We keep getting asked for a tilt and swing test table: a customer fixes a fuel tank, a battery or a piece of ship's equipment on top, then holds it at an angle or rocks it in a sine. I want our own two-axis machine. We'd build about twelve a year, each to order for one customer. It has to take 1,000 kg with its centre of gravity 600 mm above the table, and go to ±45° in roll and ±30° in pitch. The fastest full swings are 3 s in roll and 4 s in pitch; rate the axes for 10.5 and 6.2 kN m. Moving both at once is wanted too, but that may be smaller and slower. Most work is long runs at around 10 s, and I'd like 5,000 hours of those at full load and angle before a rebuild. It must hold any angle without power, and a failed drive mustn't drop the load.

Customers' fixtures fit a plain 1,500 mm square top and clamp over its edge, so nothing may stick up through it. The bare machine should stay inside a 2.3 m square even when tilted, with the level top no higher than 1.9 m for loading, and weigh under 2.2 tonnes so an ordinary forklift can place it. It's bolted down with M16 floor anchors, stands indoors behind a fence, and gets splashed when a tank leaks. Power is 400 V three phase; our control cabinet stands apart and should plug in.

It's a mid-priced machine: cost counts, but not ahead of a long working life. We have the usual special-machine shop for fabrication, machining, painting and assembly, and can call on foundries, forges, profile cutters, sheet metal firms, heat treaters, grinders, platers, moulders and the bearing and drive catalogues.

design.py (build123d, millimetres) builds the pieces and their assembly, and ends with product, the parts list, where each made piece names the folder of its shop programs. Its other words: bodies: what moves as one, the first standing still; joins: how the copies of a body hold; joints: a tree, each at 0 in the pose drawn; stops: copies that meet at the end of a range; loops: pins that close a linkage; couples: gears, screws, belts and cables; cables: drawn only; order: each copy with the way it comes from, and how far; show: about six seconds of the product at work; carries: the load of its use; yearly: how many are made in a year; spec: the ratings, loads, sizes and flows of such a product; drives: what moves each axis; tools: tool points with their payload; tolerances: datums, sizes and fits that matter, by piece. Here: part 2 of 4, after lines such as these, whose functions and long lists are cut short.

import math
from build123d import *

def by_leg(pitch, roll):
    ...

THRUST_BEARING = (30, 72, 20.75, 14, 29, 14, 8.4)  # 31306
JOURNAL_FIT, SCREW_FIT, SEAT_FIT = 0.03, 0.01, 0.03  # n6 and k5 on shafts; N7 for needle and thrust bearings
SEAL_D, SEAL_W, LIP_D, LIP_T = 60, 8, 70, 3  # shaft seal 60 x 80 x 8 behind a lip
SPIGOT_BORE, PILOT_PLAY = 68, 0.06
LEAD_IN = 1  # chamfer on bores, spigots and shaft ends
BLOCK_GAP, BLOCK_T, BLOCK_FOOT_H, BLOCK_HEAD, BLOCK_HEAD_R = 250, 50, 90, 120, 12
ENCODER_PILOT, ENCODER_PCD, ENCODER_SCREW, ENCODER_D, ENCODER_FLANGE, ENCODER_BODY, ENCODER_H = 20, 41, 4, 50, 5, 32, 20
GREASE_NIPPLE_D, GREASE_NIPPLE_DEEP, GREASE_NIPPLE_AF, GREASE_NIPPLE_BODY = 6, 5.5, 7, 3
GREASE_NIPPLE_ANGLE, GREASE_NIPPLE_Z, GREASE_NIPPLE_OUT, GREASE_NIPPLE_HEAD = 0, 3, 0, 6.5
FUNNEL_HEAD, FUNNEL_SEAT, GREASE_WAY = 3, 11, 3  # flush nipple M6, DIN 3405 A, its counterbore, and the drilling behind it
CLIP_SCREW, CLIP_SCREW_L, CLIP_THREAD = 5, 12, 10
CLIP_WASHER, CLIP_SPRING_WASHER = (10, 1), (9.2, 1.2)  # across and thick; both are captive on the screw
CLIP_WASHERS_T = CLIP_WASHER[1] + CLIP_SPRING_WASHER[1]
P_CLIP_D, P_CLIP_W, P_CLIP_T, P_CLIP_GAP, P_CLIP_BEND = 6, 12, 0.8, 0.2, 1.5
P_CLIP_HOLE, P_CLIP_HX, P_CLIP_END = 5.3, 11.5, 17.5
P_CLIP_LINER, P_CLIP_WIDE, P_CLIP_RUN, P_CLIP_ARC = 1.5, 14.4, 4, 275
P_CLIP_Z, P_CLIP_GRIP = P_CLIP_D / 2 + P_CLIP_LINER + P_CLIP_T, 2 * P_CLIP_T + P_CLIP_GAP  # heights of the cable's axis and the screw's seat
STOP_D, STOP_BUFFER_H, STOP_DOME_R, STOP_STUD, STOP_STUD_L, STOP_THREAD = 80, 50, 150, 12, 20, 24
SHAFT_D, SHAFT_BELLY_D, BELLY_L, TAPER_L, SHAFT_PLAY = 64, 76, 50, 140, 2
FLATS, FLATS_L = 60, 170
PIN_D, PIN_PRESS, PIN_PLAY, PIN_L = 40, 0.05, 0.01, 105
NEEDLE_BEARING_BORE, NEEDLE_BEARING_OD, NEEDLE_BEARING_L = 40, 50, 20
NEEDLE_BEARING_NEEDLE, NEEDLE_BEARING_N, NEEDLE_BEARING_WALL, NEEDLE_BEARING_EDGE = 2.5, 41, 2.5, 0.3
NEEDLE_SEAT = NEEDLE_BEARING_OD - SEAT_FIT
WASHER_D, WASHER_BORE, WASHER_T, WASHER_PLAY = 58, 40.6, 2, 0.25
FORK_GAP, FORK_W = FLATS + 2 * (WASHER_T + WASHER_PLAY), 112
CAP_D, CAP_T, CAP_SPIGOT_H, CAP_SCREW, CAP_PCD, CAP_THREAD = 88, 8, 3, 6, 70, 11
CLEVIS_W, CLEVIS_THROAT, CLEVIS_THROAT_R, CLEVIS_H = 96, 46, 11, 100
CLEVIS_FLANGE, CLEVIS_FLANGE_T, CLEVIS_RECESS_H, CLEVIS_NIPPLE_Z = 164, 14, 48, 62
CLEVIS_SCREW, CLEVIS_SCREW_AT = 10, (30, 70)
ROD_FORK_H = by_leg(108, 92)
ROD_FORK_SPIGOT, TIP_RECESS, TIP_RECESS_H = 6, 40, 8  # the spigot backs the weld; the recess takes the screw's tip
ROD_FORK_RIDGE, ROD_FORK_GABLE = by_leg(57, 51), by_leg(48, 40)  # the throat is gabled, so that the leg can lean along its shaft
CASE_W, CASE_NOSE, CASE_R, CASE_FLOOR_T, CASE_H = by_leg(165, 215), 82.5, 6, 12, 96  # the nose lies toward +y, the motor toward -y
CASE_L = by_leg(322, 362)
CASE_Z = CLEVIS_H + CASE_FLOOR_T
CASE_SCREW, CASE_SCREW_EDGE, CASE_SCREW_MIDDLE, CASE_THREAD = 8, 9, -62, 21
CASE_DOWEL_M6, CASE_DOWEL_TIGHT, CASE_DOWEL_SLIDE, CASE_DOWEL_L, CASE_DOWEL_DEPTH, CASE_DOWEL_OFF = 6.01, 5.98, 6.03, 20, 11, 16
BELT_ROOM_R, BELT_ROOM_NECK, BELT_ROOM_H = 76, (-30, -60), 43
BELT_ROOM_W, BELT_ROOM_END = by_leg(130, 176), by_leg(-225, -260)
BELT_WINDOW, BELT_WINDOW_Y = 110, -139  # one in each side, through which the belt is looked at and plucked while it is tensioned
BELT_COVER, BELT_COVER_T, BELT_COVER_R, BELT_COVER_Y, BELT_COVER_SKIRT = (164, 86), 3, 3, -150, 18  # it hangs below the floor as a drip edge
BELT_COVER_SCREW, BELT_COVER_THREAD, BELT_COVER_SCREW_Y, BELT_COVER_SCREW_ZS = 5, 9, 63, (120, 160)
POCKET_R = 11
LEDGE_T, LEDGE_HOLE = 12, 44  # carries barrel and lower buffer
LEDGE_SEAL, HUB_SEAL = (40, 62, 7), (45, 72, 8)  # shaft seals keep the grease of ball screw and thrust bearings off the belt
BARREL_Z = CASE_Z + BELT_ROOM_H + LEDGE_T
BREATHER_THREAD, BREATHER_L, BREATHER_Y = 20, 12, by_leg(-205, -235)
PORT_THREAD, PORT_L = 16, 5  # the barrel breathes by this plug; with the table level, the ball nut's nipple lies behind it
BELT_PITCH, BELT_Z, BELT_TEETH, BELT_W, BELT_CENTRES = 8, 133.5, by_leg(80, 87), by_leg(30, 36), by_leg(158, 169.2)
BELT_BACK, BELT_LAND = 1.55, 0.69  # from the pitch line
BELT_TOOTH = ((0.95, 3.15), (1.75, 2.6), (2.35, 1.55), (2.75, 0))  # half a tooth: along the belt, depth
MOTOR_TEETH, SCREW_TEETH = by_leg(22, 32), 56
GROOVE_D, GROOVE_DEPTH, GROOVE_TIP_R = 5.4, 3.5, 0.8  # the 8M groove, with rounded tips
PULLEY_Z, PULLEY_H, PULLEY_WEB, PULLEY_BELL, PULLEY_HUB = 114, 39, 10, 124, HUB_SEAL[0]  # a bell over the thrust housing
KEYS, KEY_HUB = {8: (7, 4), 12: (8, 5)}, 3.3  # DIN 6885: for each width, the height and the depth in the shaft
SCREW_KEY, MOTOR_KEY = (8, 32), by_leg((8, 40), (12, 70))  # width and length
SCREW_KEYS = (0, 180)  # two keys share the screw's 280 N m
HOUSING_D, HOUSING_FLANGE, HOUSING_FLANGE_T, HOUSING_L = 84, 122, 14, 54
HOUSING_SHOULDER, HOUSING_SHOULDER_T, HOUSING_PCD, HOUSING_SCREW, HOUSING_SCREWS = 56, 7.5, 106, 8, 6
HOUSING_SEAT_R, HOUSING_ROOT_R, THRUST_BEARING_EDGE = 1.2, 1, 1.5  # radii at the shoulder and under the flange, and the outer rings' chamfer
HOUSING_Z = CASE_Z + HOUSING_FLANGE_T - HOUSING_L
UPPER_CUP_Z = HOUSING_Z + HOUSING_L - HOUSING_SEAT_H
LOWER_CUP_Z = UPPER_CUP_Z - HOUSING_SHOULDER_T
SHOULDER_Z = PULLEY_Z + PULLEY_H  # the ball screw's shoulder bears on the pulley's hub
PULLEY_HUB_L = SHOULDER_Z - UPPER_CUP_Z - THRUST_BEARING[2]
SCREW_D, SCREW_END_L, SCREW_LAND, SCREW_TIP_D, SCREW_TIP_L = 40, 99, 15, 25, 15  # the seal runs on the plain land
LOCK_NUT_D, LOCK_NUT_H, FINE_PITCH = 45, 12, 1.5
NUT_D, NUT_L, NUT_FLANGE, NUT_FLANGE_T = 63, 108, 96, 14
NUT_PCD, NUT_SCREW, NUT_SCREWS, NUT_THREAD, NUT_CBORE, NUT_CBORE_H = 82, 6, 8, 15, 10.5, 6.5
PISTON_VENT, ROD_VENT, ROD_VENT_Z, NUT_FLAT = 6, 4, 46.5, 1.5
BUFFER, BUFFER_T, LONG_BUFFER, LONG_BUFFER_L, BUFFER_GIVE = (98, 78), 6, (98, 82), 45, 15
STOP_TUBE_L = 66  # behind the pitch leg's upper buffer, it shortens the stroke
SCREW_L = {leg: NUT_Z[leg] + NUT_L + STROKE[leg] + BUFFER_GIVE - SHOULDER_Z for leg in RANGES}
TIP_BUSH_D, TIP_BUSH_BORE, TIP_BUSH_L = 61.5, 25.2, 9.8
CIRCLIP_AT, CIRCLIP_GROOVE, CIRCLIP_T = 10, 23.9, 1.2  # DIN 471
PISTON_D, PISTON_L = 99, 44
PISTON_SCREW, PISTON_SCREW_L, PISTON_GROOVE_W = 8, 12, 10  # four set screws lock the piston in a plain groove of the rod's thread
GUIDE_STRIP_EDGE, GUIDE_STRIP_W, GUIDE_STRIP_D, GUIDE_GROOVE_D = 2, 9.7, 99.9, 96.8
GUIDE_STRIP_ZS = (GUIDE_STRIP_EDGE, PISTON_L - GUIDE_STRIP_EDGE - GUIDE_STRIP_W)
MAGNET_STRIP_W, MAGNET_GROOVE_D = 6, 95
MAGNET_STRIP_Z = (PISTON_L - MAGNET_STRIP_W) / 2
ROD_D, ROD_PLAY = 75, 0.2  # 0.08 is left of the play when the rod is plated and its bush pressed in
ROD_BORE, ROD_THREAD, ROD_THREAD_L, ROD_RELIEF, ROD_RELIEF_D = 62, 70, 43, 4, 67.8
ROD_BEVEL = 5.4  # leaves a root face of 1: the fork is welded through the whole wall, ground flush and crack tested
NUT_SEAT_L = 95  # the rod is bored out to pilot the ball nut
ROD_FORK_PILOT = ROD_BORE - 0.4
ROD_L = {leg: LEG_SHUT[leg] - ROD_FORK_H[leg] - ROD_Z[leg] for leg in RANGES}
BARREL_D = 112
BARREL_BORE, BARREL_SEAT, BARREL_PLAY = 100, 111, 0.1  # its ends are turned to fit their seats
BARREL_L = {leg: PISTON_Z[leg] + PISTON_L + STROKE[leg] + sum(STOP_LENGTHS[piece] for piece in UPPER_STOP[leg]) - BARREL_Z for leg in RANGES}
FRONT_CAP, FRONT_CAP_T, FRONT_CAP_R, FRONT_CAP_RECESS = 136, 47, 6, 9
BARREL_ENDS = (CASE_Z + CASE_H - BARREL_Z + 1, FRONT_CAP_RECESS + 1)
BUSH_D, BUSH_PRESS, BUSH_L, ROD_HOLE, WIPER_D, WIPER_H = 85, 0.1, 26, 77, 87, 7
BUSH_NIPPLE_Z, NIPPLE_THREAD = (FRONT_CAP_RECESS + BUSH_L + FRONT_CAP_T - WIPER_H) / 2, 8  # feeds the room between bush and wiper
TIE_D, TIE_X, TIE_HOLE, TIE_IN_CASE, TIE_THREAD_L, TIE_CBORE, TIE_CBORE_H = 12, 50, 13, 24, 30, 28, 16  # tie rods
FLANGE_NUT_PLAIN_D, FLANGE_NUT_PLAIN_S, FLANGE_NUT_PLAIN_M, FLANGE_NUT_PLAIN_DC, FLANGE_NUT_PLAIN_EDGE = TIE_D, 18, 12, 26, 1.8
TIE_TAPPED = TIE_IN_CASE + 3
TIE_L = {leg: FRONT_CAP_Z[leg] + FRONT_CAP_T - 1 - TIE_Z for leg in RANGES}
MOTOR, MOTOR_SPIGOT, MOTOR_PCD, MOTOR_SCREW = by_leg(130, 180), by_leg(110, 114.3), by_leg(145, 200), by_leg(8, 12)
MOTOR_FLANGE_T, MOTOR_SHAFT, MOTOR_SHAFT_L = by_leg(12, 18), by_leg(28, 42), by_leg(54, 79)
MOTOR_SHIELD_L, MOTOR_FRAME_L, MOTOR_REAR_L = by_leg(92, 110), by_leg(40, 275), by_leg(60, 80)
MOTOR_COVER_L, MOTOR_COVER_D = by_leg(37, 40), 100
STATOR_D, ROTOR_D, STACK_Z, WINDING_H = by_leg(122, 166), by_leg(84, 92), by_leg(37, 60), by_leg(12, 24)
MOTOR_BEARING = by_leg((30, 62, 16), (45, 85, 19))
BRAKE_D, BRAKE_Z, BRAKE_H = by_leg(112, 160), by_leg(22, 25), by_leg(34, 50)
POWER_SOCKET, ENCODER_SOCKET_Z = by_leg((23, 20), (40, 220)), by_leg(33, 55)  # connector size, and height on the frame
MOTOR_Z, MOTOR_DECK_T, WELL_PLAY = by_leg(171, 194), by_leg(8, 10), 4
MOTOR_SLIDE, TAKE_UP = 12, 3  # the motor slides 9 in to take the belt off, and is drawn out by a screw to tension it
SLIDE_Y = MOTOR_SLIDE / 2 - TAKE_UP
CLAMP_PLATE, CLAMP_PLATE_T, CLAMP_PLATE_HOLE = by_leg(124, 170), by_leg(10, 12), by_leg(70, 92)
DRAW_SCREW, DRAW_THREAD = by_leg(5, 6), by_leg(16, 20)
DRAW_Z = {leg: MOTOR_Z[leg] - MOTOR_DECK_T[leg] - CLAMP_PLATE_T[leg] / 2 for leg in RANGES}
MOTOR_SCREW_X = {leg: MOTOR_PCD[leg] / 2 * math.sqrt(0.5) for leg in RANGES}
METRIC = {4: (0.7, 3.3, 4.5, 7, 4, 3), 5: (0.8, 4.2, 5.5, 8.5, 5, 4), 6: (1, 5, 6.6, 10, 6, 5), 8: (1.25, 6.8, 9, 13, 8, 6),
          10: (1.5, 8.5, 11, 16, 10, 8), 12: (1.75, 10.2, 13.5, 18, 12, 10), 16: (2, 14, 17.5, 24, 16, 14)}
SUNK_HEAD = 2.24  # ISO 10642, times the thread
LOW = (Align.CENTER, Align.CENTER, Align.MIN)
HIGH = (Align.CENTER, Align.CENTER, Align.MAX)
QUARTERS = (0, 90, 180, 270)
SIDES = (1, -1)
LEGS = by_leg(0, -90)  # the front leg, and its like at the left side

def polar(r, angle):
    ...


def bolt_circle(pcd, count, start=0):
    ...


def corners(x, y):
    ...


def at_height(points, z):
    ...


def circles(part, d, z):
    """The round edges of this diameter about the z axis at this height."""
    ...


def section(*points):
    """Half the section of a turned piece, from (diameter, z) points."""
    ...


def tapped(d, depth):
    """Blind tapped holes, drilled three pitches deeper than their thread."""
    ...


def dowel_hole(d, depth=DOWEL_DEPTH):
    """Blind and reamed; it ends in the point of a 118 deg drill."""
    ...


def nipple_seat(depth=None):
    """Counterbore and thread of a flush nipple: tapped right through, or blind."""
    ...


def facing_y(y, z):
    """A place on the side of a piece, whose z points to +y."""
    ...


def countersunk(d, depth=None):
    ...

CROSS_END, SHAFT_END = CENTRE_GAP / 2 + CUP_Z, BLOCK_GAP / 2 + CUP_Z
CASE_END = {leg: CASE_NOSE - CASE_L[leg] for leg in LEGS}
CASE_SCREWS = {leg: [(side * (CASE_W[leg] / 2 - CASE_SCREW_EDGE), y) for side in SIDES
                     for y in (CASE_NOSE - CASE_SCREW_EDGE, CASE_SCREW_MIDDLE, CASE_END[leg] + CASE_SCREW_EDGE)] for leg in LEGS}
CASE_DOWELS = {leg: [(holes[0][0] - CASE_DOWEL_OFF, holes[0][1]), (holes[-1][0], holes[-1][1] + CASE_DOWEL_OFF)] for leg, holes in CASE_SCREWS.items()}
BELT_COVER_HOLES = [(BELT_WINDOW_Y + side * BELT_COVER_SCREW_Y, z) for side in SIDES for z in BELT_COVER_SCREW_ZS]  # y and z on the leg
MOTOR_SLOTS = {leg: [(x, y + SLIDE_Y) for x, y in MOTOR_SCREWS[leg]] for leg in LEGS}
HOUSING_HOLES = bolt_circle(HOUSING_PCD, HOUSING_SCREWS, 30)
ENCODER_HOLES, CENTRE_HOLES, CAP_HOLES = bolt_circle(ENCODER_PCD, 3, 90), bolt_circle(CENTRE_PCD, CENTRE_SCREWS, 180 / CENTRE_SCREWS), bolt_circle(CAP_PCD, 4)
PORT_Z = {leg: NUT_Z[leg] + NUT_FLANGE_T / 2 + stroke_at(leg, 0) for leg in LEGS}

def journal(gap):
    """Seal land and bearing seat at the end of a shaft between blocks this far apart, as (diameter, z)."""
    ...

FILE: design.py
# ================================================================ gimbals
def shaft_half():
    """Half the gimbal shaft from its middle outward, as (diameter, z)."""
    collar = BLOCK_GAP / 2 - SHAFT_PLAY
    return [(SHAFT_BELLY_D, BELLY_L / 2), (SHAFT_D, TAPER_L / 2), (SHAFT_D, collar), (SEAL_D, collar), *journal(BLOCK_GAP)]


def make_gimbal_shaft():
    half = [*shaft_half(), (0, SHAFT_END)]
    with BuildPart() as shaft:
        revolve(section(*[(d, -z) for d, z in reversed(half)], *half), Axis.Z)
        with Locations(*[(0, side * (FLATS + SHAFT_BELLY_D) / 2, 0) for side in SIDES]):
            Box(SHAFT_BELLY_D, SHAFT_BELLY_D, FLATS_L, mode=Mode.SUBTRACT)
        with Locations(*[Rot(side * 90, 0, 0) * Pos(0, 0, FLATS / 2) for side in SIDES]):
            CounterSinkHole(PIN_D / 2, PIN_D / 2 + LEAD_IN, FLATS / 2, 90)
    return shaft.part


def pin_half():
    """The middle is pressed into the shaft; the ends are the needles' raceways."""
    race, step = PIN_D - PIN_PLAY, FLATS / 2 - LEAD_IN
    return [(PIN_D + PIN_PRESS, step), (race, step), (race, PIN_L / 2 - LEAD_IN), (race - 2 * LEAD_IN, PIN_L / 2)]


def make_gimbal_pin():
    half = [*pin_half(), (0, PIN_L / 2)]
    with BuildPart() as pin:
        revolve(section(*[(d, -z) for d, z in reversed(half)], *half), Axis.Z)
    return pin.part


def ring(outside, inside, height, lead_in=0):
    with BuildPart() as body:
        Cylinder(outside / 2, height, align=LOW)
        Hole(inside / 2)
        if lead_in:
            chamfer(body.edges().filter_by(GeomType.CIRCLE), lead_in)
    return body.part


def make_thrust_washer():
    return ring(WASHER_D, WASHER_BORE, WASHER_T)


def make_pin_cap():
    with BuildPart() as cap:
        Cylinder(CAP_D / 2, CAP_T, align=LOW)
        Cylinder((NEEDLE_SEAT - PILOT_PLAY) / 2, CAP_SPIGOT_H, align=HIGH)
        chamfer(circles(cap, CAP_D, CAP_T) + circles(cap, NEEDLE_SEAT - PILOT_PLAY, -CAP_SPIGOT_H), LEAD_IN / 2)
        with at_height(CAP_HOLES, CAP_T):
            countersunk(CAP_SCREW)
        with Locations((0, 0, CAP_T)):
            nipple_seat()
    return cap.part


def fork_eyes():
    """Seats of the needle bearings and threads of the caps, in both cheeks of a fork whose pin is the y axis."""
    with Locations(*[Rot(side * 90, 0, 0) * Pos(0, 0, FORK_W / 2) for side in SIDES]):
        Cylinder(NEEDLE_SEAT / 2, FORK_W / 2, align=HIGH, mode=Mode.SUBTRACT)
        Cone(NEEDLE_SEAT / 2, NEEDLE_SEAT / 2 + LEAD_IN, LEAD_IN, align=HIGH, mode=Mode.SUBTRACT)
        with Locations(*CAP_HOLES):
            tapped(CAP_SCREW, CAP_THREAD)


def make_clevis():
    with BuildPart() as clevis:
        with BuildSketch(Plane.XZ):
            Circle(CLEVIS_W / 2)
            with Locations((0, CLEVIS_H / 2)):
                Rectangle(CLEVIS_W, CLEVIS_H)
        extrude(amount=FORK_W / 2, both=True)
        with Locations((0, 0, CLEVIS_H)):
            Box(CLEVIS_W, CLEVIS_FLANGE, CLEVIS_FLANGE_T, align=HIGH)
        with BuildSketch(Plane.YZ):
            with Locations((0, CLEVIS_THROAT - CLEVIS_H)):
                RectangleRounded(FORK_GAP, 2 * CLEVIS_H, CLEVIS_THROAT_R)
        extrude(amount=CLEVIS_W, both=True, mode=Mode.SUBTRACT)
        with Locations((0, 0, CLEVIS_H)):
            Cylinder(HOUSING_D / 2, CLEVIS_RECESS_H, align=HIGH, mode=Mode.SUBTRACT)
        chamfer(circles(clevis, HOUSING_D, CLEVIS_H), LEAD_IN)
        with at_height(corners(*CLEVIS_SCREW_AT), CLEVIS_H):
            Hole(METRIC[CLEVIS_SCREW][2] / 2, CLEVIS_FLANGE_T)
        with Locations(facing_y(FORK_W / 2, CLEVIS_NIPPLE_Z)):  # feeds the thrust bearings
            nipple_seat(FORK_W / 2)
        fork_eyes()
    return clevis.part


def make_rod_fork(leg):
    half, height, ridge = CAP_D / 2, ROD_FORK_H[leg], -ROD_FORK_RIDGE[leg]
    eaves = ridge - CAP_D * math.tan(math.radians(ROD_FORK_GABLE[leg]))
    with BuildPart() as fork:
        with BuildSketch(Plane.XZ):
            Circle(half)
            with Locations((0, -height / 2)):
                Rectangle(CAP_D, height)
        extrude(amount=FORK_W / 2, both=True)
        with BuildSketch(Plane.XZ):
            Polygon((0, ridge), (CAP_D, eaves), (CAP_D, CAP_D), (-CAP_D, CAP_D), (-CAP_D, eaves), align=None)
        extrude(amount=FORK_GAP / 2, both=True, mode=Mode.SUBTRACT)
        with Locations((0, 0, -height)):
            Cylinder(ROD_FORK_PILOT / 2, ROD_FORK_SPIGOT, align=HIGH)
        chamfer(circles(fork, ROD_FORK_PILOT, -height - ROD_FORK_SPIGOT), LEAD_IN)
        with Locations((0, 0, -height - ROD_FORK_SPIGOT)):
            Cylinder(TIP_RECESS / 2, TIP_RECESS_H, align=LOW, mode=Mode.SUBTRACT)
        fork_eyes()
    return fork.part


# ================================================================ cylinder
def case_outline(leg):
    with BuildSketch() as outline:
        with Locations((0, CASE_NOSE - CASE_L[leg] / 2)):
            RectangleRounded(CASE_W[leg], CASE_L[leg], CASE_R)
    return outline.sketch


def belt_room(leg):
    (wide, narrow), half, end = BELT_ROOM_NECK, BELT_ROOM_W[leg] / 2, BELT_ROOM_END[leg]
    with BuildSketch() as room:
        Polygon((-BELT_ROOM_R, 0), (-BELT_ROOM_R, wide), (-half, narrow), (-half, end), (half, end), (half, narrow), (BELT_ROOM_R, wide), (BELT_ROOM_R, 0), align=None)
        fillet([v for v in room.vertices() if v.Y < -1], POCKET_R)
        Circle(BELT_ROOM_R)
    return room.sketch


def motor_well(leg, width):
    with BuildSketch() as well:
        with Locations((0, SLIDE_Y - BELT_CENTRES[leg])):
            RectangleRounded(width + WELL_PLAY, width + WELL_PLAY + MOTOR_SLIDE, POCKET_R)
    return well.sketch


def make_belt_case(leg):
    seat, deck = BARREL_Z - CASE_Z, MOTOR_Z[leg] - CASE_Z
    with BuildPart() as case:
        extrude(case_outline(leg), CASE_H)
        extrude(belt_room(leg), BELT_ROOM_H, dir=(0, 0, 1), mode=Mode.SUBTRACT)
        with Locations((0, BELT_WINDOW_Y)):
            Box(CASE_W[leg], BELT_WINDOW, BELT_ROOM_H, align=LOW, mode=Mode.SUBTRACT)
        extrude(motor_well(leg, CLAMP_PLATE[leg]), deck - MOTOR_DECK_T[leg], mode=Mode.SUBTRACT)
        extrude(Pos(0, 0, deck) * motor_well(leg, MOTOR[leg]), CASE_H, mode=Mode.SUBTRACT)
        with BuildSketch():
            with Locations((0, SLIDE_Y - BELT_CENTRES[leg])):
                SlotCenterToCenter(MOTOR_SLIDE, MOTOR_SPIGOT[leg] + 2 * BARREL_PLAY, rotation=90)
            with Locations(*MOTOR_SLOTS[leg]):
                SlotCenterToCenter(MOTOR_SLIDE, METRIC[MOTOR_SCREW[leg]][2], rotation=90)
        extrude(amount=deck, mode=Mode.SUBTRACT)
        Hole(LEDGE_HOLE / 2)
        with Locations((0, 0, seat)):
            Cylinder(BARREL_SEAT / 2, CASE_H, align=LOW, mode=Mode.SUBTRACT)
            Cylinder(LEDGE_SEAL[1] / 2, LEDGE_SEAL[2], align=HIGH, mode=Mode.SUBTRACT)
        chamfer(circles(case, BARREL_SEAT, CASE_H) + circles(case, LEDGE_SEAL[1], seat), LEAD_IN)
        with Locations(Pos(0, CASE_END[leg], DRAW_Z[leg] - CASE_Z) * Rot(90, 0, 0)):
            countersunk(DRAW_SCREW[leg], 2 * POCKET_R)
        with at_height(corners(TIE_X, TIE_X), CASE_H):
            tapped(TIE_D, TIE_TAPPED)
        with Locations(*[Pos(x, y) * Rot(180, 0, 0) for x, y in CASE_SCREWS[leg]]):
            tapped(CASE_SCREW, CASE_THREAD)
        with Locations(*[Pos(x, y) * Rot(180, 0, 0) for x, y in CASE_DOWELS[leg]]):
            dowel_hole(CASE_DOWEL_SLIDE, CASE_DOWEL_DEPTH)
        with Locations(*[Pos(side * CASE_W[leg] / 2, y, z - CASE_Z) * Rot(0, side * 90, 0) for side in SIDES for y, z in BELT_COVER_HOLES]):
            tapped(BELT_COVER_SCREW, BELT_COVER_THREAD)
    return case.part


def make_belt_cover():
    """Its x and y are the leg's y and z."""
    with BuildPart() as cover:
        with BuildSketch():
            with Locations((BELT_COVER_Y, CLEVIS_H - BELT_COVER_SKIRT + BELT_COVER[1] / 2)):
                RectangleRounded(*BELT_COVER, BELT_COVER_R)
            with Locations(*BELT_COVER_HOLES):
                Circle(METRIC[BELT_COVER_SCREW][2] / 2, mode=Mode.SUBTRACT)
        extrude(amount=BELT_COVER_T)
    return cover.part


def make_case_floor(leg):
    with BuildPart() as floor:
        extrude(case_outline(leg), CASE_FLOOR_T)
        Hole(HOUSING_D / 2)
        chamfer(circles(floor, HOUSING_D, CASE_FLOOR_T), LEAD_IN)
        with Locations(*CASE_SCREWS[leg]):
            Hole(METRIC[CASE_SCREW][2] / 2)
        with Locations(*CASE_DOWELS[leg]):
            Hole(CASE_DOWEL_TIGHT / 2)
        with Locations(*corners(*CLEVIS_SCREW_AT)):
            Hole(CLEVIS_SCREW / 2)
        with Locations((0, BREATHER_Y[leg])):
            Hole(BREATHER_THREAD / 2)
        with Locations(*[Pos(x, y) * Rot(180, 0, 0) for x, y in HOUSING_HOLES]):
            countersunk(HOUSING_SCREW)
    return floor.part


def make_motor_clamp_plate(leg):
    with BuildPart() as plate:
        with BuildSketch():
            RectangleRounded(CLAMP_PLATE[leg], CLAMP_PLATE[leg], POCKET_R)
        extrude(amount=CLAMP_PLATE_T[leg])
        Hole(CLAMP_PLATE_HOLE[leg] / 2)
        with Locations(*corners(MOTOR_SCREW_X[leg], MOTOR_SCREW_X[leg])):
            Hole(MOTOR_SCREW[leg] / 2)
        with Locations(Pos(0, -CLAMP_PLATE[leg] / 2, CLAMP_PLATE_T[leg] / 2) * Rot(90, 0, 0)):
            tapped(DRAW_SCREW[leg], DRAW_THREAD[leg])
    return plate.part


HOUSING_SEAT, HOUSING_PILOT = THRUST_BEARING[1] - SEAT_FIT, HOUSING_D - PILOT_PLAY


def make_thrust_housing():
    seat, pilot, flange = HOUSING_SEAT, HOUSING_PILOT, HOUSING_L - HOUSING_FLANGE_T
    upper, lower = UPPER_CUP_Z - HOUSING_Z, LOWER_CUP_Z - HOUSING_Z
    with BuildPart() as housing:
        revolve(section((seat, 0), (pilot, 0), (pilot, flange), (HOUSING_FLANGE, flange), (HOUSING_FLANGE, HOUSING_L), (seat, HOUSING_L),
                        (seat, upper), (HOUSING_SHOULDER, upper), (HOUSING_SHOULDER, lower), (seat, lower)), Axis.Z)
        chamfer(circles(housing, seat, 0) + circles(housing, pilot, 0) + circles(housing, seat, HOUSING_L), LEAD_IN)
        fillet(circles(housing, seat, upper) + circles(housing, seat, lower), HOUSING_SEAT_R)
        fillet(circles(housing, pilot, flange), HOUSING_ROOT_R)
        with Locations(*HOUSING_HOLES):
            Hole(HOUSING_SCREW / 2)
    return housing.part


def pulley_d(teeth):
    """Over the teeth; the belt's land lies 0.05 clear of it."""
    return round(teeth * BELT_PITCH / math.pi - 2 * BELT_LAND - 0.1, 1)


def groove_circle(teeth):
    return pulley_d(teeth) - 2 * GROOVE_DEPTH + GROOVE_D


def toothed_rim(teeth):
    with BuildSketch() as rim:
        Circle(pulley_d(teeth) / 2)
        with PolarLocations(groove_circle(teeth) / 2, teeth):
            Circle(GROOVE_D / 2, mode=Mode.SUBTRACT)
        fillet([v for v in rim.vertices() if math.hypot(v.X, v.Y) > groove_circle(teeth) / 2], GROOVE_TIP_R)
    return rim.sketch


def keyways(bore, width, count):
    with PolarLocations((bore / 2 + KEY_HUB) / 2, count):
        Box(bore / 2 + KEY_HUB, width, 4 * PULLEY_H, mode=Mode.SUBTRACT)


def make_screw_pulley():
    bore, web, hub = THRUST_BEARING[0], PULLEY_H - PULLEY_WEB, PULLEY_H - PULLEY_HUB_L
    with BuildPart() as pulley:
        extrude(toothed_rim(SCREW_TEETH), PULLEY_H)
        revolve(section((0, 0), (PULLEY_BELL, 0), (PULLEY_BELL, web), (PULLEY_HUB, web), (PULLEY_HUB, hub), (0, hub)), Axis.Z, mode=Mode.SUBTRACT)
        Hole(bore / 2)
        chamfer(circles(pulley, bore, PULLEY_H) + circles(pulley, PULLEY_HUB, hub), LEAD_IN / 2)
        keyways(bore, SCREW_KEY[0], len(SCREW_KEYS))
    return pulley.part


def make_barrel(leg):
    length = BARREL_L[leg]
    end, low, high = BARREL_SEAT - BARREL_PLAY, BARREL_ENDS[0], length - BARREL_ENDS[1]
    with BuildPart() as barrel:
        revolve(section((BARREL_BORE, 0), (end, 0), (end, low), (BARREL_D, low), (BARREL_D, high), (end, high), (end, length), (BARREL_BORE, length)), Axis.Z)
        chamfer([edge for d in (BARREL_BORE, end) for z in (0, length) for edge in circles(barrel, d, z)], LEAD_IN)
        with Locations(facing_y(BARREL_D / 2, PORT_Z[leg] - BARREL_Z)):
            Hole(PORT_THREAD / 2, BARREL_D / 2)
    return barrel.part


def make_front_cap():
    with BuildPart() as cap:
        with BuildSketch():
            RectangleRounded(FRONT_CAP, FRONT_CAP, FRONT_CAP_R)
        extrude(amount=FRONT_CAP_T)
        Hole(ROD_HOLE / 2)
        Cylinder(BARREL_SEAT / 2, FRONT_CAP_RECESS, align=LOW, mode=Mode.SUBTRACT)
        Cylinder(BUSH_D / 2, FRONT_CAP_RECESS + BUSH_L, align=LOW, mode=Mode.SUBTRACT)
        with Locations((0, 0, FRONT_CAP_T)):
            Cylinder(WIPER_D / 2, WIPER_H, align=HIGH, mode=Mode.SUBTRACT)
        chamfer(circles(cap, BARREL_SEAT, 0) + circles(cap, BUSH_D, FRONT_CAP_RECESS) + circles(cap, WIPER_D, FRONT_CAP_T), LEAD_IN)
        with at_height(corners(TIE_X, TIE_X), FRONT_CAP_T):
            CounterBoreHole(TIE_HOLE / 2, TIE_CBORE / 2, TIE_CBORE_H)
        with Locations(facing_y(FRONT_CAP / 2, BUSH_NIPPLE_Z)):
            tapped(GREASE_NIPPLE_D, NIPPLE_THREAD)
            Hole(GREASE_WAY / 2, FRONT_CAP / 2)
    return cap.part


def make_rod_bush():
    return ring(BUSH_D + BUSH_PRESS, ROD_D, BUSH_L, LEAD_IN)


def make_tie_rod(leg):
    with BuildPart() as tie:
        Cylinder(TIE_D / 2, TIE_L[leg], align=LOW)
        chamfer(tie.edges().filter_by(GeomType.CIRCLE), LEAD_IN)
    return tie.part

ROD_GROOVE = [ROD_THREAD_L - (PISTON_L + side * PISTON_GROOVE_W) / 2 for side in SIDES]
ROD_VENTS = (0, 180)


def radial(angles, z):
    """Places on the axis whose z points outward."""
    return [Rot(0, 0, a) * Pos(0, 0, z) * Rot(0, 90, 0) for a in angles]


def make_rod(leg):
    outside, length, relief, (low, high) = ROD_D - ROD_PLAY, ROD_L[leg], ROD_THREAD_L - ROD_RELIEF, ROD_GROOVE
    with BuildPart() as rod:
        revolve(section((NUT_D, 0), (ROD_THREAD, 0), (ROD_THREAD, low), (ROD_RELIEF_D, low), (ROD_RELIEF_D, high), (ROD_THREAD, high), (ROD_THREAD, relief),
                        (ROD_RELIEF_D, relief), (ROD_RELIEF_D, ROD_THREAD_L), (outside, ROD_THREAD_L), (outside, length), (ROD_BORE, length),
                        (ROD_BORE, NUT_SEAT_L + LEAD_IN), (NUT_D, NUT_SEAT_L)), Axis.Z)
        chamfer(circles(rod, ROD_THREAD, 0), LEAD_IN)
        chamfer(circles(rod, outside, ROD_THREAD_L) + circles(rod, NUT_D, 0), LEAD_IN / 2)
        chamfer(circles(rod, outside, length), ROD_BEVEL)  # groove for the weld to the fork
        with Locations(*radial(ROD_VENTS, ROD_VENT_Z)):
            Cylinder(ROD_VENT / 2, ROD_D, align=LOW, mode=Mode.SUBTRACT)
    return rod.part


PISTON_GROOVES = [*[(z, GUIDE_STRIP_W, GUIDE_GROOVE_D) for z in GUIDE_STRIP_ZS], (MAGNET_STRIP_Z, MAGNET_STRIP_W, MAGNET_GROOVE_D)]
NUT_HOLES, PISTON_VENTS = bolt_circle(NUT_PCD, NUT_SCREWS, 180 / NUT_SCREWS), bolt_circle(NUT_PCD, 4, 45)


def make_piston():
    with BuildPart() as piston:
        Cylinder(PISTON_D / 2, PISTON_L, align=LOW)
        Hole(ROD_THREAD / 2)
        for z, width, root in PISTON_GROOVES:
            with BuildSketch(Plane.XY.offset(z)):
                Circle(PISTON_D)
                Circle(root / 2, mode=Mode.SUBTRACT)
            extrude(amount=width, mode=Mode.SUBTRACT)
        with Locations(*[Pos(x, y) * Rot(180, 0, 0) for x, y in NUT_HOLES]):
            tapped(NUT_SCREW, NUT_THREAD)
        with Locations(*PISTON_VENTS):
            Hole(PISTON_VENT / 2)
        with Locations(*radial(QUARTERS, PISTON_L / 2)):
            Cylinder(PISTON_SCREW / 2, PISTON_D, align=LOW, mode=Mode.SUBTRACT)
    return piston.part


def make_tip_bush():
    return ring(TIP_BUSH_D, TIP_BUSH_BORE, TIP_BUSH_L, LEAD_IN)


def make_buffer():
    return ring(*BUFFER, BUFFER_T)


def make_long_buffer():
    return ring(*LONG_BUFFER, LONG_BUFFER_L)


def make_stop_tube():
    return ring(*BUFFER, STOP_TUBE_L)


# ================================================================ bought: fasteners
def hexagon(across_flats, z0, z1, mode=Mode.ADD):
    with BuildSketch(Plane.XY.offset(z0)) as flats:
        RegularPolygon(across_flats / 2, 6, major_radius=False)
    extrude(flats.sketch, z1 - z0, mode=mode)


def make_cap_screw(d, length):
    head, height, key = METRIC[d][3:]
    with BuildPart() as screw:
        revolve(section((0, -length), (d - 1, -length), (d, 0.5 - length), (d, 0), (head, 0), (head, 0.9 * height), (head - 0.2 * height, height), (0, height)), Axis.Z)
        hexagon(key, 0.45 * height, height, Mode.SUBTRACT)
    return screw.part


def make_p_clip_screw():
    """Its plain washer bears on z = 0."""
    with BuildPart() as screw:
        with Locations((0, 0, CLIP_WASHERS_T)):
            add(make_cap_screw(CLIP_SCREW, CLIP_SCREW_L))
            Cylinder(CLIP_SPRING_WASHER[0] / 2, CLIP_SPRING_WASHER[1], align=HIGH)
        Cylinder(CLIP_WASHER[0] / 2, CLIP_WASHER[1], align=LOW)
    return screw.part


def make_sunk_screw(d, length):
    head = SUNK_HEAD * d
    with BuildPart() as screw:
        revolve(section((0, -length), (d - 1, -length), (d, 0.5 - length), (d, (d - head) / 2), (head, 0), (0, 0)), Axis.Z)
        hexagon(METRIC[d][5] - 1, -0.44 * d, 0, Mode.SUBTRACT)
    return screw.part


def make_button_screw(d, length):
    head, height = 1.9 * d, 0.55 * d
    with BuildPart() as screw:
        revolve(section((0, -length), (d - 1.2, -length), (d, 0.6 - length), (d, 0), (head, 0), (head, 0.15 * height), (0.9 * head, 0.4 * height),
                        (0.4 * head, height), (0, height)), Axis.Z)
        hexagon(0.6 * d, 0.4 * height, height, Mode.SUBTRACT)
    return screw.part


def make_set_screw(d, length):
    with BuildPart() as screw:
        revolve(section((0, -length), (d - 1.2, -length), (d, 0.6 - length), (d, 0), (0, 0)), Axis.Z)
        hexagon(d / 2, -d / 2, 0, Mode.SUBTRACT)
    return screw.part


def make_flange_nut_plain_nut():
    up = (Align.CENTER, Align.CENTER, Align.MIN)
    with BuildPart() as nut:
        with BuildSketch():
            RegularPolygon(FLANGE_NUT_PLAIN_S / 2, 6, major_radius=False)
        extrude(amount=FLANGE_NUT_PLAIN_M)
        Cone(0.475 * FLANGE_NUT_PLAIN_S + 1.732 * FLANGE_NUT_PLAIN_M, 0.475 * FLANGE_NUT_PLAIN_S, FLANGE_NUT_PLAIN_M, align=up, mode=Mode.INTERSECT)  # takes the top corners off
        Cylinder(FLANGE_NUT_PLAIN_DC / 2, FLANGE_NUT_PLAIN_EDGE, align=up)
        with Locations((0, 0, FLANGE_NUT_PLAIN_EDGE)):
            Cone(FLANGE_NUT_PLAIN_DC / 2, FLANGE_NUT_PLAIN_S / 2, 0.22 * (FLANGE_NUT_PLAIN_DC - FLANGE_NUT_PLAIN_S), align=up)  # the flange slopes up to the flats
        Cylinder(FLANGE_NUT_PLAIN_D / 2, FLANGE_NUT_PLAIN_M, align=up, mode=Mode.SUBTRACT)
        Cone(0.55 * FLANGE_NUT_PLAIN_D, 0.5 * FLANGE_NUT_PLAIN_D, 0.05 * FLANGE_NUT_PLAIN_D, align=up, mode=Mode.SUBTRACT)
    return nut.part


def make_dowel(d, length):
    with BuildPart() as dowel:
        Cylinder(d / 2, length, align=LOW)
        chamfer(dowel.edges().filter_by(GeomType.CIRCLE), round(d / 10, 1))
    return dowel.part


def make_diamond_pin(d, length, head, waist, land):
    """Its head bears on two lands along x only, so that the two pins of a piece can't fight each other."""
    tip = math.sqrt(head ** 2 - land ** 2) / 2 * waist / (waist - land)
    with BuildPart() as pin:
        add(make_dowel(d, length))
        with BuildSketch(Plane.XY.offset(length / 2)):
            Circle(d)
            Polygon((tip, 0), (0, waist / 2), (-tip, 0), (0, -waist / 2), align=None, mode=Mode.SUBTRACT)
        extrude(amount=length, mode=Mode.SUBTRACT)
        if head < d:
            with Locations((0, 0, length / 2)):
                add(ring(2 * d, head, length), mode=Mode.SUBTRACT)
    return pin.part


def key_seat(shaft, key, z):
    """The floor of a keyway on the +x side of a shaft, the key's length along z."""
    return Plane(origin=(shaft / 2 - KEYS[key[0]][1], 0, z), x_dir=(0, 0, 1), z_dir=(1, 0, 0))


def make_key(width, length):
    with BuildPart() as key:
        with BuildSketch():
            SlotOverall(length, width)
        extrude(amount=KEYS[width][0])
    return key.part


def make_lock_nut():
    with BuildPart() as nut:
        add(ring(LOCK_NUT_D, THRUST_BEARING[0], LOCK_NUT_H, LEAD_IN / 2))
        with PolarLocations(LOCK_NUT_D / 2, 4):
            Box(4, 5, LOCK_NUT_H, align=LOW, mode=Mode.SUBTRACT)
    return nut.part


def make_circlip():
    with BuildPart() as clip:
        with BuildSketch():
            with Locations((-0.6, 0)):
                Circle(CIRCLIP_GROOVE / 2 + 2.4)
            with Locations(*[(CIRCLIP_GROOVE / 2 + 2.2, side * 3.2) for side in SIDES]):
                Circle(2.3)
                Circle(1, mode=Mode.SUBTRACT)
            Circle(CIRCLIP_GROOVE / 2, mode=Mode.SUBTRACT)
            with Locations((CIRCLIP_GROOVE / 2, 0)):
                Rectangle(12, 2, mode=Mode.SUBTRACT)
        extrude(amount=CIRCLIP_T)
    return clip.part


def make_grease_nipple_nipple():
    lean = math.radians(GREASE_NIPPLE_ANGLE)
    along = (math.sin(lean), 0, math.cos(lean))
    with BuildPart() as nipple:
        Cylinder(GREASE_NIPPLE_D / 2, GREASE_NIPPLE_DEEP, align=(Align.CENTER, Align.CENTER, Align.MAX))
        chamfer(nipple.edges().group_by(Axis.Z)[0], 0.6)
        with BuildSketch():
            RegularPolygon(GREASE_NIPPLE_AF / 2, 6, major_radius=False, rotation=30)  # a flat faces +x
        extrude(amount=GREASE_NIPPLE_BODY)
        with BuildSketch(Plane(origin=(0, 0, GREASE_NIPPLE_Z), x_dir=(along[2], 0, -along[0]), z_dir=(0, -1, 0))):  # half the head
            f = GREASE_NIPPLE_OUT
            Polygon((0, 0), (3, 0), (3, f), (2.45, f + 1.4), (2.45, f + 2.8), (GREASE_NIPPLE_HEAD / 2, f + 3.8), (GREASE_NIPPLE_HEAD / 2, f + 4.9), (1.6, f + 7.5), (0, f + 7.5), align=None)
        revolve(axis=Axis((0, 0, GREASE_NIPPLE_Z), along))
        with Locations(Plane(origin=(0, 0, GREASE_NIPPLE_Z), x_dir=(along[2], 0, -along[0]), z_dir=along).offset(GREASE_NIPPLE_OUT + 7.5)):
            Cylinder(1, 1, mode=Mode.SUBTRACT)
            with Locations((0, 0, -0.9)):
                Sphere(0.9)  # the ball that closes it
        with Locations((0, 0, -GREASE_NIPPLE_DEEP)):
            Cylinder(1.25, GREASE_NIPPLE_DEEP + GREASE_NIPPLE_Z, align=(Align.CENTER, Align.CENTER, Align.MIN), mode=Mode.SUBTRACT)
    return nipple.part


def make_funnel_nipple():
    with BuildPart() as nipple:
        Cylinder(GREASE_NIPPLE_D / 2, GREASE_NIPPLE_DEEP, align=HIGH)
        hexagon(GREASE_NIPPLE_AF, 0, FUNNEL_HEAD)
        with Locations((0, 0, FUNNEL_HEAD)):
            Cone(1, 2.8, 1.2, align=HIGH, mode=Mode.SUBTRACT)
        Cylinder(1.25, GREASE_NIPPLE_DEEP, align=HIGH, mode=Mode.SUBTRACT)
    return nipple.part


def make_breather(thread, length):
    with BuildPart() as plug:
        Cylinder(thread / 2, length, align=HIGH)
        hexagon(round(1.2 * thread), 0, 6)
        Cylinder(thread / 2 - 3, length, align=HIGH, mode=Mode.SUBTRACT)
    return plug.part


def make_stop_buffer():
    """Domed, and bonded to a steel plate with a stud."""
    with BuildPart() as buffer:
        with Locations((0, 0, STOP_BUFFER_H - STOP_DOME_R)):
            Sphere(STOP_DOME_R)
        Cylinder(STOP_D / 2, STOP_BUFFER_H + 1, align=LOW, mode=Mode.INTERSECT)
        Cylinder(STOP_STUD / 2, STOP_STUD_L, align=HIGH)
    return buffer.part


# ================================================================ bought: bearings and seals
def raceway(bearing, z, side):
    """Diameter of the outer (1) or inner (-1) raceway; the outer ring's back is z = 0."""
    bore, outside, width, _, angle, _, roller = bearing
    across = roller + (0.08 if side > 0 else -0.3)
    return (bore + outside) / 2 + (2 * z - width) * math.tan(math.radians(angle)) + side * across / math.cos(math.radians(angle))


def make_outer_ring(bearing, edge=LEAD_IN):
    _, outside, _, width = bearing[:4]
    with BuildPart() as cup:
        revolve(section((raceway(bearing, 0, 1), 0), (outside, 0), (outside, width), (raceway(bearing, width, 1), width)), Axis.Z)
        chamfer(circles(cup, outside, 0), edge)
    return cup.part


def make_inner_ring(bearing):
    bore, outside, width, _, angle, rollers, roller = bearing
    rib = 0.86 * width
    with BuildPart() as cone:
        revolve(section((bore, 1), (raceway(bearing, 1, -1), 1), (raceway(bearing, rib, -1), rib), (raceway(bearing, rib, -1) + 4, rib),
                        (raceway(bearing, rib, -1) + 4, width), (bore, width)), Axis.Z)
        chamfer(circles(cone, bore, width), LEAD_IN)
        with PolarLocations((bore + outside) / 4, rollers):
            with Locations(Pos(0, 0, width / 2) * Rot(0, angle, 0)):
                Cylinder(roller / 2, 0.57 * width)
    return cone.part


def make_needle_bearing_cup():
    with BuildPart() as cup:
        Cylinder(NEEDLE_BEARING_OD / 2, NEEDLE_BEARING_L)
        chamfer(cup.edges().filter_by(GeomType.CIRCLE), NEEDLE_BEARING_EDGE)
        Cylinder(NEEDLE_BEARING_OD / 2 - NEEDLE_BEARING_WALL, NEEDLE_BEARING_L - 2 * NEEDLE_BEARING_WALL, mode=Mode.SUBTRACT)
        Cylinder(NEEDLE_BEARING_BORE / 2 + 0.2 * NEEDLE_BEARING_NEEDLE, NEEDLE_BEARING_L, mode=Mode.SUBTRACT)  # the ribs keep the cage in
    return Pos(0, 0, NEEDLE_BEARING_L / 2) * cup.part


def make_needle_bearing_needles():
    middle, room = (NEEDLE_BEARING_BORE + NEEDLE_BEARING_NEEDLE) / 2, NEEDLE_BEARING_L - 2 * NEEDLE_BEARING_WALL
    with BuildPart() as needles:
        Cylinder(middle + 0.25 * NEEDLE_BEARING_NEEDLE, room - 0.2)  # the cage
        Cylinder(middle - 0.2 * NEEDLE_BEARING_NEEDLE, room, mode=Mode.SUBTRACT)
        with PolarLocations(middle, NEEDLE_BEARING_N):
            Cylinder(NEEDLE_BEARING_NEEDLE / 2 - 0.01, room - 0.4 * NEEDLE_BEARING_NEEDLE - 0.6)
    return Pos(0, 0, NEEDLE_BEARING_L / 2) * needles.part


def lip_seal(shaft, outside, width):
    with BuildPart() as seal:
        revolve(section((shaft + 3.5, 0), (outside - 1, 0), (outside, 0.8), (outside, width), (outside - 4, width), (outside - 4, 2.2), (shaft + 5, 2.2),
                        (shaft + 5, width - 0.5), (shaft + 3.5, width - 0.5), (shaft, 0.72 * width), (shaft + 3.2, 2.2)), Axis.Z)
    return seal.part


# ================================================================ bought: ball screw and belt
SCREW_KEY_Z = -PULLEY_HUB_L / 2
LOCK_NUT_Z = LOWER_CUP_Z - THRUST_BEARING[2]
LOCK_THREAD_END = LOCK_NUT_Z - SHOULDER_Z + 2
NUT_NIPPLE_AT = facing_y(NUT_FLANGE / 2 - FUNNEL_HEAD, NUT_FLANGE_T / 2)


def make_ball_screw(leg):
    end, seat, length = THRUST_BEARING[0], THRUST_BEARING[0] + SCREW_FIT, SCREW_L[leg]
    groove, tip = length + CIRCLIP_AT, length + SCREW_TIP_L
    with BuildPart() as screw:
        revolve(section((0, -SCREW_END_L), (end, -SCREW_END_L), (end, LOCK_THREAD_END), (seat, LOCK_THREAD_END), (seat, 0),
                        (SCREW_D, 0), (SCREW_D, length), (SCREW_TIP_D, length), (SCREW_TIP_D, groove),
                        (CIRCLIP_GROOVE, groove), (CIRCLIP_GROOVE, groove + CIRCLIP_T + 0.1), (SCREW_TIP_D, groove + CIRCLIP_T + 0.1), (SCREW_TIP_D, tip), (0, tip)), Axis.Z)
        chamfer(circles(screw, end, -SCREW_END_L) + circles(screw, SCREW_D, 0) + circles(screw, SCREW_D, length) + circles(screw, SCREW_TIP_D, tip), LEAD_IN)
        with Locations(*[Rot(0, 0, a) * key_seat(end, SCREW_KEY, SCREW_KEY_Z).location for a in SCREW_KEYS]):
            add(make_key(*SCREW_KEY), mode=Mode.SUBTRACT)
    return screw.part


def make_ball_nut():
    with BuildPart() as nut:
        Cylinder(NUT_FLANGE / 2, NUT_FLANGE_T, align=LOW)
        Cylinder((NUT_D - PILOT_PLAY) / 2, NUT_L, align=LOW)
        chamfer(circles(nut, NUT_D - PILOT_PLAY, NUT_L), LEAD_IN)
        Hole(SCREW_D / 2 + 0.05)
        with Locations(*[Pos(x, y) * Rot(180, 0, 0) for x, y in NUT_HOLES]):
            CounterBoreHole(METRIC[NUT_SCREW][2] / 2, NUT_CBORE / 2, NUT_CBORE_H)
        with Locations(*PISTON_VENTS):
            Hole(PISTON_VENT / 2)
        with at_height([polar(NUT_D / 2, a) for a in ROD_VENTS], NUT_FLANGE_T + ROD_THREAD_L):
            Box(2 * NUT_FLAT, NUT_D, NUT_L, align=LOW, mode=Mode.SUBTRACT)
        with Locations(NUT_NIPPLE_AT * Pos(0, 0, FUNNEL_HEAD)):
            nipple_seat(FUNNEL_HEAD + NIPPLE_THREAD)
            Hole(GREASE_WAY / 2, NUT_FLANGE / 2)
    return nut.part


def pitch_radii(leg):
    return [teeth * BELT_PITCH / (2 * math.pi) for teeth in (MOTOR_TEETH[leg], SCREW_TEETH)]


def along_belt(leg, s, h):
    """The point s along the belt, clockwise from where it leaves the motor's pulley, and h outside its pitch line."""
    (small, large), centres = pitch_radii(leg), BELT_CENTRES[leg]
    slant = math.asin((small - large) / centres)
    sin, cos = math.sin(slant), math.cos(slant)
    run, wrap = centres * cos, large * (math.pi - 2 * slant)
    if s < run:
        return (small + h) * sin + s * cos, (small + h) * cos - s * sin
    s -= run
    if s < wrap:
        x, y = polar(large + h, 90 - math.degrees(slant + s / large))
        return centres + x, y
    s -= wrap
    if s < run:
        return centres + (large + h) * sin - s * cos, -(large + h) * cos - s * sin
    return polar(small + h, math.degrees(slant - (s - run) / small) - 90)


def groove_angle(leg, tooth, centre):
    """Where a pulley has a groove for this tooth of the belt."""
    x, y = along_belt(leg, (tooth + 0.5) * BELT_PITCH, 0)
    return math.degrees(math.atan2(y, x - centre))


def make_belt(leg):
    tooth = [(-u, depth) for u, depth in reversed(BELT_TOOTH)] + list(BELT_TOOTH)
    (small, large), centres = pitch_radii(leg), BELT_CENTRES[leg]
    top1, top2 = (along_belt(leg, s, BELT_BACK) for s in (0, math.sqrt(centres ** 2 - (large - small) ** 2)))
    with BuildPart() as belt:
        with BuildSketch():
            with BuildLine():
                Line(top1, top2)
                ThreePointArc(top2, (centres + large + BELT_BACK, 0), (top2[0], -top2[1]))
                Line((top2[0], -top2[1]), (top1[0], -top1[1]))
                ThreePointArc((top1[0], -top1[1]), (-small - BELT_BACK, 0), top1)
            make_face()
            Polygon(*[along_belt(leg, (k + 0.5) * BELT_PITCH + u, -BELT_LAND - depth) for k in range(BELT_TEETH[leg]) for u, depth in tooth][::-1],
                    align=None, mode=Mode.SUBTRACT)
        extrude(amount=BELT_W[leg] / 2, dir=(0, 0, 1), both=True)
    return belt.part


MOTOR_PULLEY_FLANGE, MOTOR_PULLEY_FLANGE_T, MOTOR_PULLEY_HUB, MOTOR_PULLEY_HUB_L, MOTOR_PULLEY_SCREW = by_leg(62, 88), 1.5, by_leg(46, 66), 13, 6
MOTOR_PULLEY_FACE = {leg: BELT_W[leg] + 2 for leg in LEGS}
MOTOR_PULLEY_SCREW_Z = {leg: (MOTOR_PULLEY_FACE[leg] + MOTOR_PULLEY_HUB_L) / 2 + MOTOR_PULLEY_FLANGE_T for leg in LEGS}


def make_motor_pulley(leg):
    with BuildPart() as pulley:
        extrude(toothed_rim(MOTOR_TEETH[leg]), MOTOR_PULLEY_FACE[leg] / 2, both=True)
        with Locations(*[(0, 0, side * (MOTOR_PULLEY_FACE[leg] + MOTOR_PULLEY_FLANGE_T) / 2) for side in SIDES]):
            Cylinder(MOTOR_PULLEY_FLANGE[leg] / 2, MOTOR_PULLEY_FLANGE_T)
        with Locations((0, 0, MOTOR_PULLEY_SCREW_Z[leg])):
            Cylinder(MOTOR_PULLEY_HUB[leg] / 2, MOTOR_PULLEY_HUB_L)
            Cylinder(MOTOR_PULLEY_SCREW / 2, MOTOR_PULLEY_HUB[leg], rotation=(0, 90, 0), align=LOW, mode=Mode.SUBTRACT)
        Hole(MOTOR_SHAFT[leg] / 2)
        keyways(MOTOR_SHAFT[leg], MOTOR_KEY[leg][0], 1)
    return pulley.part


# ================================================================ bought: servo motors; the flange's face is z = 0, the connectors are at -y
MOTOR_KEY_Z, FRONT_BEARING_Z, REAR_BEARING_Z = by_leg(-30, -41), 4, 2
CONNECTORS = {23: (1, 20, 22, 10, 27, 58), 40: (1.5, 32, 30, 14, 48, 80)}  # pitch, axis off the motor, nose, thread, plug across and long


def motor_body(leg):
    """Square, with the corners relieved for the flange screws."""
    relief = round(MOTOR[leg] / 2 - MOTOR_SCREW_X[leg] + METRIC[MOTOR_SCREW[leg]][3] / 2 + 2)
    with BuildSketch() as body:
        Rectangle(MOTOR[leg], MOTOR[leg])
        with Locations(*corners(MOTOR[leg] / 2, MOTOR[leg] / 2)):
            RectangleRounded(2 * relief, 2 * relief, 8, mode=Mode.SUBTRACT)
    return body.sketch


def connector_mouth(leg, size, z):
    """Where a plug seats on an angled motor socket; it comes from -x."""
    return Pos(-CONNECTORS[size][2], -MOTOR[leg] / 2 - CONNECTORS[size][1], z) * Rot(0, -90, 0)


def angled_socket(leg, size, z):
    _, off, nose, thread, across, _ = CONNECTORS[size]
    with Locations((0, -(MOTOR[leg] + off) / 2, z)):
        Box(size, off, size)
    with Locations(connector_mouth(leg, size, z)):
        Cylinder(across / 2 - 1, nose + across / 2, align=HIGH)
        Cylinder(size / 2, thread, align=LOW)


def make_motor_shield(leg):
    bore, outside, _ = MOTOR_BEARING[leg]
    with BuildPart() as shield:
        with BuildSketch():
            RectangleRounded(MOTOR[leg], MOTOR[leg], 14)
            with Locations(*corners(MOTOR_SCREW_X[leg], MOTOR_SCREW_X[leg])):
                Circle(METRIC[MOTOR_SCREW[leg]][2] / 2, mode=Mode.SUBTRACT)
        extrude(amount=MOTOR_FLANGE_T[leg])
        extrude(motor_body(leg), MOTOR_SHIELD_L[leg])
        Cylinder(MOTOR_SPIGOT[leg] / 2, 3.5, align=HIGH)
        Hole(bore / 2 + 0.5)
        with Locations((0, 0, FRONT_BEARING_Z)):
            Cylinder(outside / 2, MOTOR_SHIELD_L[leg], align=LOW, mode=Mode.SUBTRACT)
        with Locations((0, 0, STACK_Z[leg] - WINDING_H[leg] - 2)):
            Cylinder(STATOR_D[leg] / 2, MOTOR_SHIELD_L[leg], align=LOW, mode=Mode.SUBTRACT)
    return shield.part


def make_motor_frame(leg):
    with BuildPart() as frame:
        extrude(motor_body(leg), MOTOR_FRAME_L[leg])
        Hole(STATOR_D[leg] / 2)
        angled_socket(leg, *POWER_SOCKET[leg])
    return frame.part


def make_motor_rear(leg):
    bore, outside, width = MOTOR_BEARING[leg]
    with BuildPart() as rear:
        extrude(motor_body(leg), MOTOR_REAR_L[leg])
        Hole(bore / 2 + 3)
        Cylinder(outside / 2, REAR_BEARING_Z + width, align=LOW, mode=Mode.SUBTRACT)
        with Locations((0, 0, BRAKE_Z[leg])):
            Cylinder(BRAKE_D[leg] / 2 + 2, BRAKE_H[leg] + 1, align=LOW, mode=Mode.SUBTRACT)
        angled_socket(leg, 23, ENCODER_SOCKET_Z[leg])
    return rear.part


def make_motor_cover(leg):
    with BuildPart() as cover:
        Cylinder(MOTOR_COVER_D / 2, MOTOR_COVER_L[leg], align=LOW)
        fillet(circles(cover, MOTOR_COVER_D, MOTOR_COVER_L[leg]), 6)
        Cylinder(MOTOR_COVER_D / 2 - 4, MOTOR_COVER_L[leg] - 4, align=LOW, mode=Mode.SUBTRACT)
    return cover.part


def stack_length(leg):
    return MOTOR_SHIELD_L[leg] + MOTOR_FRAME_L[leg] - STACK_Z[leg] - WINDING_H[leg] - 1


def make_motor_stator(leg):
    """The laminated stack with the heads of its twelve coils."""
    outside, inside = STATOR_D[leg], ROTOR_D[leg]
    with BuildPart() as stator:
        Cylinder(outside / 2, stack_length(leg), align=LOW)
        with Locations((0, 0, -WINDING_H[leg])):
            with PolarLocations((outside + inside) / 4, 12):
                Box((outside - inside) / 2 - 8, 20, stack_length(leg) + 2 * WINDING_H[leg], align=LOW)
        Hole(inside / 2 + 0.8)
    return stator.part


def make_motor_rotor(leg):
    """Shaft, magnet drum, the brake's friction disc and the encoder's stub."""
    shaft, tip, journal_d, rear = MOTOR_SHAFT[leg], -MOTOR_SHAFT_L[leg], MOTOR_BEARING[leg][0], MOTOR_SHIELD_L[leg] + MOTOR_FRAME_L[leg]
    front, stack, end = FRONT_BEARING_Z + MOTOR_BEARING[leg][2], STACK_Z[leg], rear + MOTOR_REAR_L[leg]
    drum, disc, disc_d = stack + stack_length(leg), rear + BRAKE_Z[leg] + 4, BRAKE_D[leg] - 18
    with BuildPart() as rotor:
        revolve(section((0, tip), (shaft, tip), (shaft, 0), (journal_d, 0), (journal_d, front), (journal_d + 8, front), (journal_d + 8, stack),
                        (ROTOR_D[leg], stack), (ROTOR_D[leg], drum), (journal_d + 8, drum), (journal_d + 8, rear + REAR_BEARING_Z),
                        (journal_d, rear + REAR_BEARING_Z), (journal_d, disc + 0.2), (disc_d, disc + 0.2), (disc_d, disc + 5.8), (journal_d, disc + 5.8),
                        (journal_d, end - 4), (10, end - 4), (10, end + 16), (0, end + 16)), Axis.Z)
        chamfer(circles(rotor, shaft, tip), LEAD_IN)
        with Locations(key_seat(shaft, MOTOR_KEY[leg], MOTOR_KEY_Z[leg])):
            add(make_key(*MOTOR_KEY[leg]), mode=Mode.SUBTRACT)
    return rotor.part


def make_motor_bearing(leg):
    bore, outside, width = MOTOR_BEARING[leg]
    with BuildPart() as bearing:
        add(ring(outside, bore, width, LEAD_IN / 2))
        with BuildSketch(Plane.XY, Plane.XY.offset(width - 1)):
            Circle(outside / 2 - 4)
            Circle(bore / 2 + 4.5, mode=Mode.SUBTRACT)
        extrude(amount=1, mode=Mode.SUBTRACT)
    return bearing.part


def make_motor_brake(leg):
    """Fixed plate, three spacers, armature and coil body; springs clamp the rotor's disc when the coil is off."""
    radius, height = BRAKE_D[leg] / 2, BRAKE_H[leg]
    with BuildPart() as brake:
        Cylinder(radius, 4, align=LOW)
        with PolarLocations(radius - 4.5, 3):
            Cylinder(3.5, height, align=LOW)
        with Locations((0, 0, 10)):
            Cylinder(radius, 5, align=LOW)
        with Locations((0, 0, 15.5)):
            Cylinder(radius, height - 15.5, align=LOW)
        Hole(MOTOR_BEARING[leg][0] / 2 + 4)
    return brake.part


def make_motor_encoder():
    """Multi-turn absolute encoder: body, and its board on three posts."""
    with BuildPart() as encoder:
        Cylinder(29, 20, align=LOW)
        with PolarLocations(24, 3):
            Cylinder(2.5, 25, align=LOW)
        with Locations((0, 0, 25)):
            Cylinder(29, 1.6, align=LOW)
        Cylinder(5.1, 17, align=LOW, mode=Mode.SUBTRACT)
    return encoder.part


# ================================================================ bought: connectors and sensors
def make_plug(size):
    _, _, _, thread, across, length = CONNECTORS[size]
    with BuildPart() as plug:
        revolve(section((size, 0), (across, 0), (across, 0.35 * length), (across - 3, 0.38 * length), (across - 3, 0.8 * length), (across - 8, length),
                        (0, length), (0, thread + 1), (size, thread + 1)), Axis.Z)
    return plug.part


GLAND_SIZES = {12: (15, 21, 6), 16: (19, 23, 9), 25: (30, 30, 14), 40: (46, 42, 25)}  # across flats, height, cable
SOCKET_SIZES = {16: (19, 14, 14), 20: (27, 23, 22), 32: (42, 40, 32)}  # across flats, mouth, height
ENTRY_L = 9  # of the threads of glands and sockets


def make_gland(thread):
    flats, height, cable = GLAND_SIZES[thread]
    with BuildPart() as gland:
        revolve(section((0, -ENTRY_L), (thread, -ENTRY_L), (thread, 0), (flats - 2, 0), (flats - 2, 0.85 * height), (cable + 3, height), (0, height)), Axis.Z)
        hexagon(flats, 0, 0.22 * height)
        hexagon(flats, 0.4 * height, 0.7 * height)
        Hole(cable / 2)
    return gland.part


def make_p_clip_band():
    """It lies on z = 0, with the cable along y and the screw at +x."""
    loop, bend = P_CLIP_Z - P_CLIP_T / 2, P_CLIP_BEND + P_CLIP_T / 2
    lower, upper = P_CLIP_T / 2, P_CLIP_GRIP - P_CLIP_T / 2
    fall = math.degrees(math.asin((P_CLIP_Z - upper - bend) / (loop + bend)))
    bend_x = polar(loop + bend, fall)[0]
    with BuildPart() as band:
        with BuildLine(Plane.XZ) as path:
            Line((P_CLIP_END, lower), (0, lower))
            CenterArc((0, P_CLIP_Z), loop, -90, -270 - fall)
            CenterArc((bend_x, upper + bend), bend, 180 - fall, 90 + fall)
            Line((bend_x, upper), (P_CLIP_END, upper))
        with BuildSketch(Plane(origin=(P_CLIP_END, 0, lower), x_dir=(0, 1, 0), z_dir=(-1, 0, 0))):
            Rectangle(P_CLIP_W, P_CLIP_T)
        sweep(path=path.line)
        with Locations((P_CLIP_HX, 0)):
            Hole(P_CLIP_HOLE / 2)
        fillet(band.edges().filter_by(Axis.Z).group_by(Axis.X)[-1], 0.4 * P_CLIP_W)
    return band.part


def make_p_clip_liner():
    """A rubber channel that grips the band's edges; the screw presses its lips flat on the face below."""
    with BuildPart() as liner:
        with BuildSketch(Plane.YZ) as channel:
            with Locations((0, P_CLIP_LINER / 2)):
                Rectangle(P_CLIP_WIDE, 2 * P_CLIP_T + P_CLIP_LINER)
            with Locations((0, P_CLIP_T / 2)):
                Rectangle(P_CLIP_W + 0.1, P_CLIP_T + 0.1, mode=Mode.SUBTRACT)
            with Locations((0, -0.5)):
                Rectangle(P_CLIP_W - 4, 1.2, mode=Mode.SUBTRACT)
        extrude(amount=P_CLIP_RUN)
        revolve(channel.sketch, axis=Axis((0, 0, P_CLIP_Z), (0, 1, 0)), revolution_arc=P_CLIP_ARC)
        split(bisect_by=Plane.XY)
    return liner.part


def make_socket(thread, pins):
    flats, mouth, height = SOCKET_SIZES[thread]
    with BuildPart() as socket:
        Cylinder(thread / 2, ENTRY_L, align=HIGH)
        hexagon(flats, 0, 4)
        Cylinder(mouth / 2, height, align=LOW)
        with Locations((0, 0, height)):
            Cylinder(mouth / 2 - 1.5, height / 2, align=HIGH, mode=Mode.SUBTRACT)
            with Locations((0, mouth / 2 - 1.8)):
                Box(1.5, 1.5, height / 2, align=HIGH)  # the key
            with PolarLocations(mouth / 4, pins):
                Cylinder(mouth / (4 * pins + 4), height / 2, align=HIGH)
    return socket.part


ENCODER_OUTLET = (0, -28, 12)
MAGNET_H = 12


def make_angle_encoder():
    """The rotary limit switch comes in the same case."""
    with BuildPart() as encoder:
        Cylinder(ENCODER_D / 2, ENCODER_FLANGE, align=LOW)
        Cylinder(ENCODER_BODY / 2, ENCODER_H, align=LOW)
        chamfer(circles(encoder, ENCODER_BODY, ENCODER_H), LEAD_IN)
        Cylinder((ENCODER_PILOT - PILOT_PLAY) / 2, 3, align=HIGH)
        with Locations(Pos(ENCODER_OUTLET) * Rot(90, 0, 0)):
            Cylinder(6, 20, align=HIGH)
        with Locations(*ENCODER_HOLES):
            Hole(METRIC[ENCODER_SCREW][2] / 2)
    return encoder.part
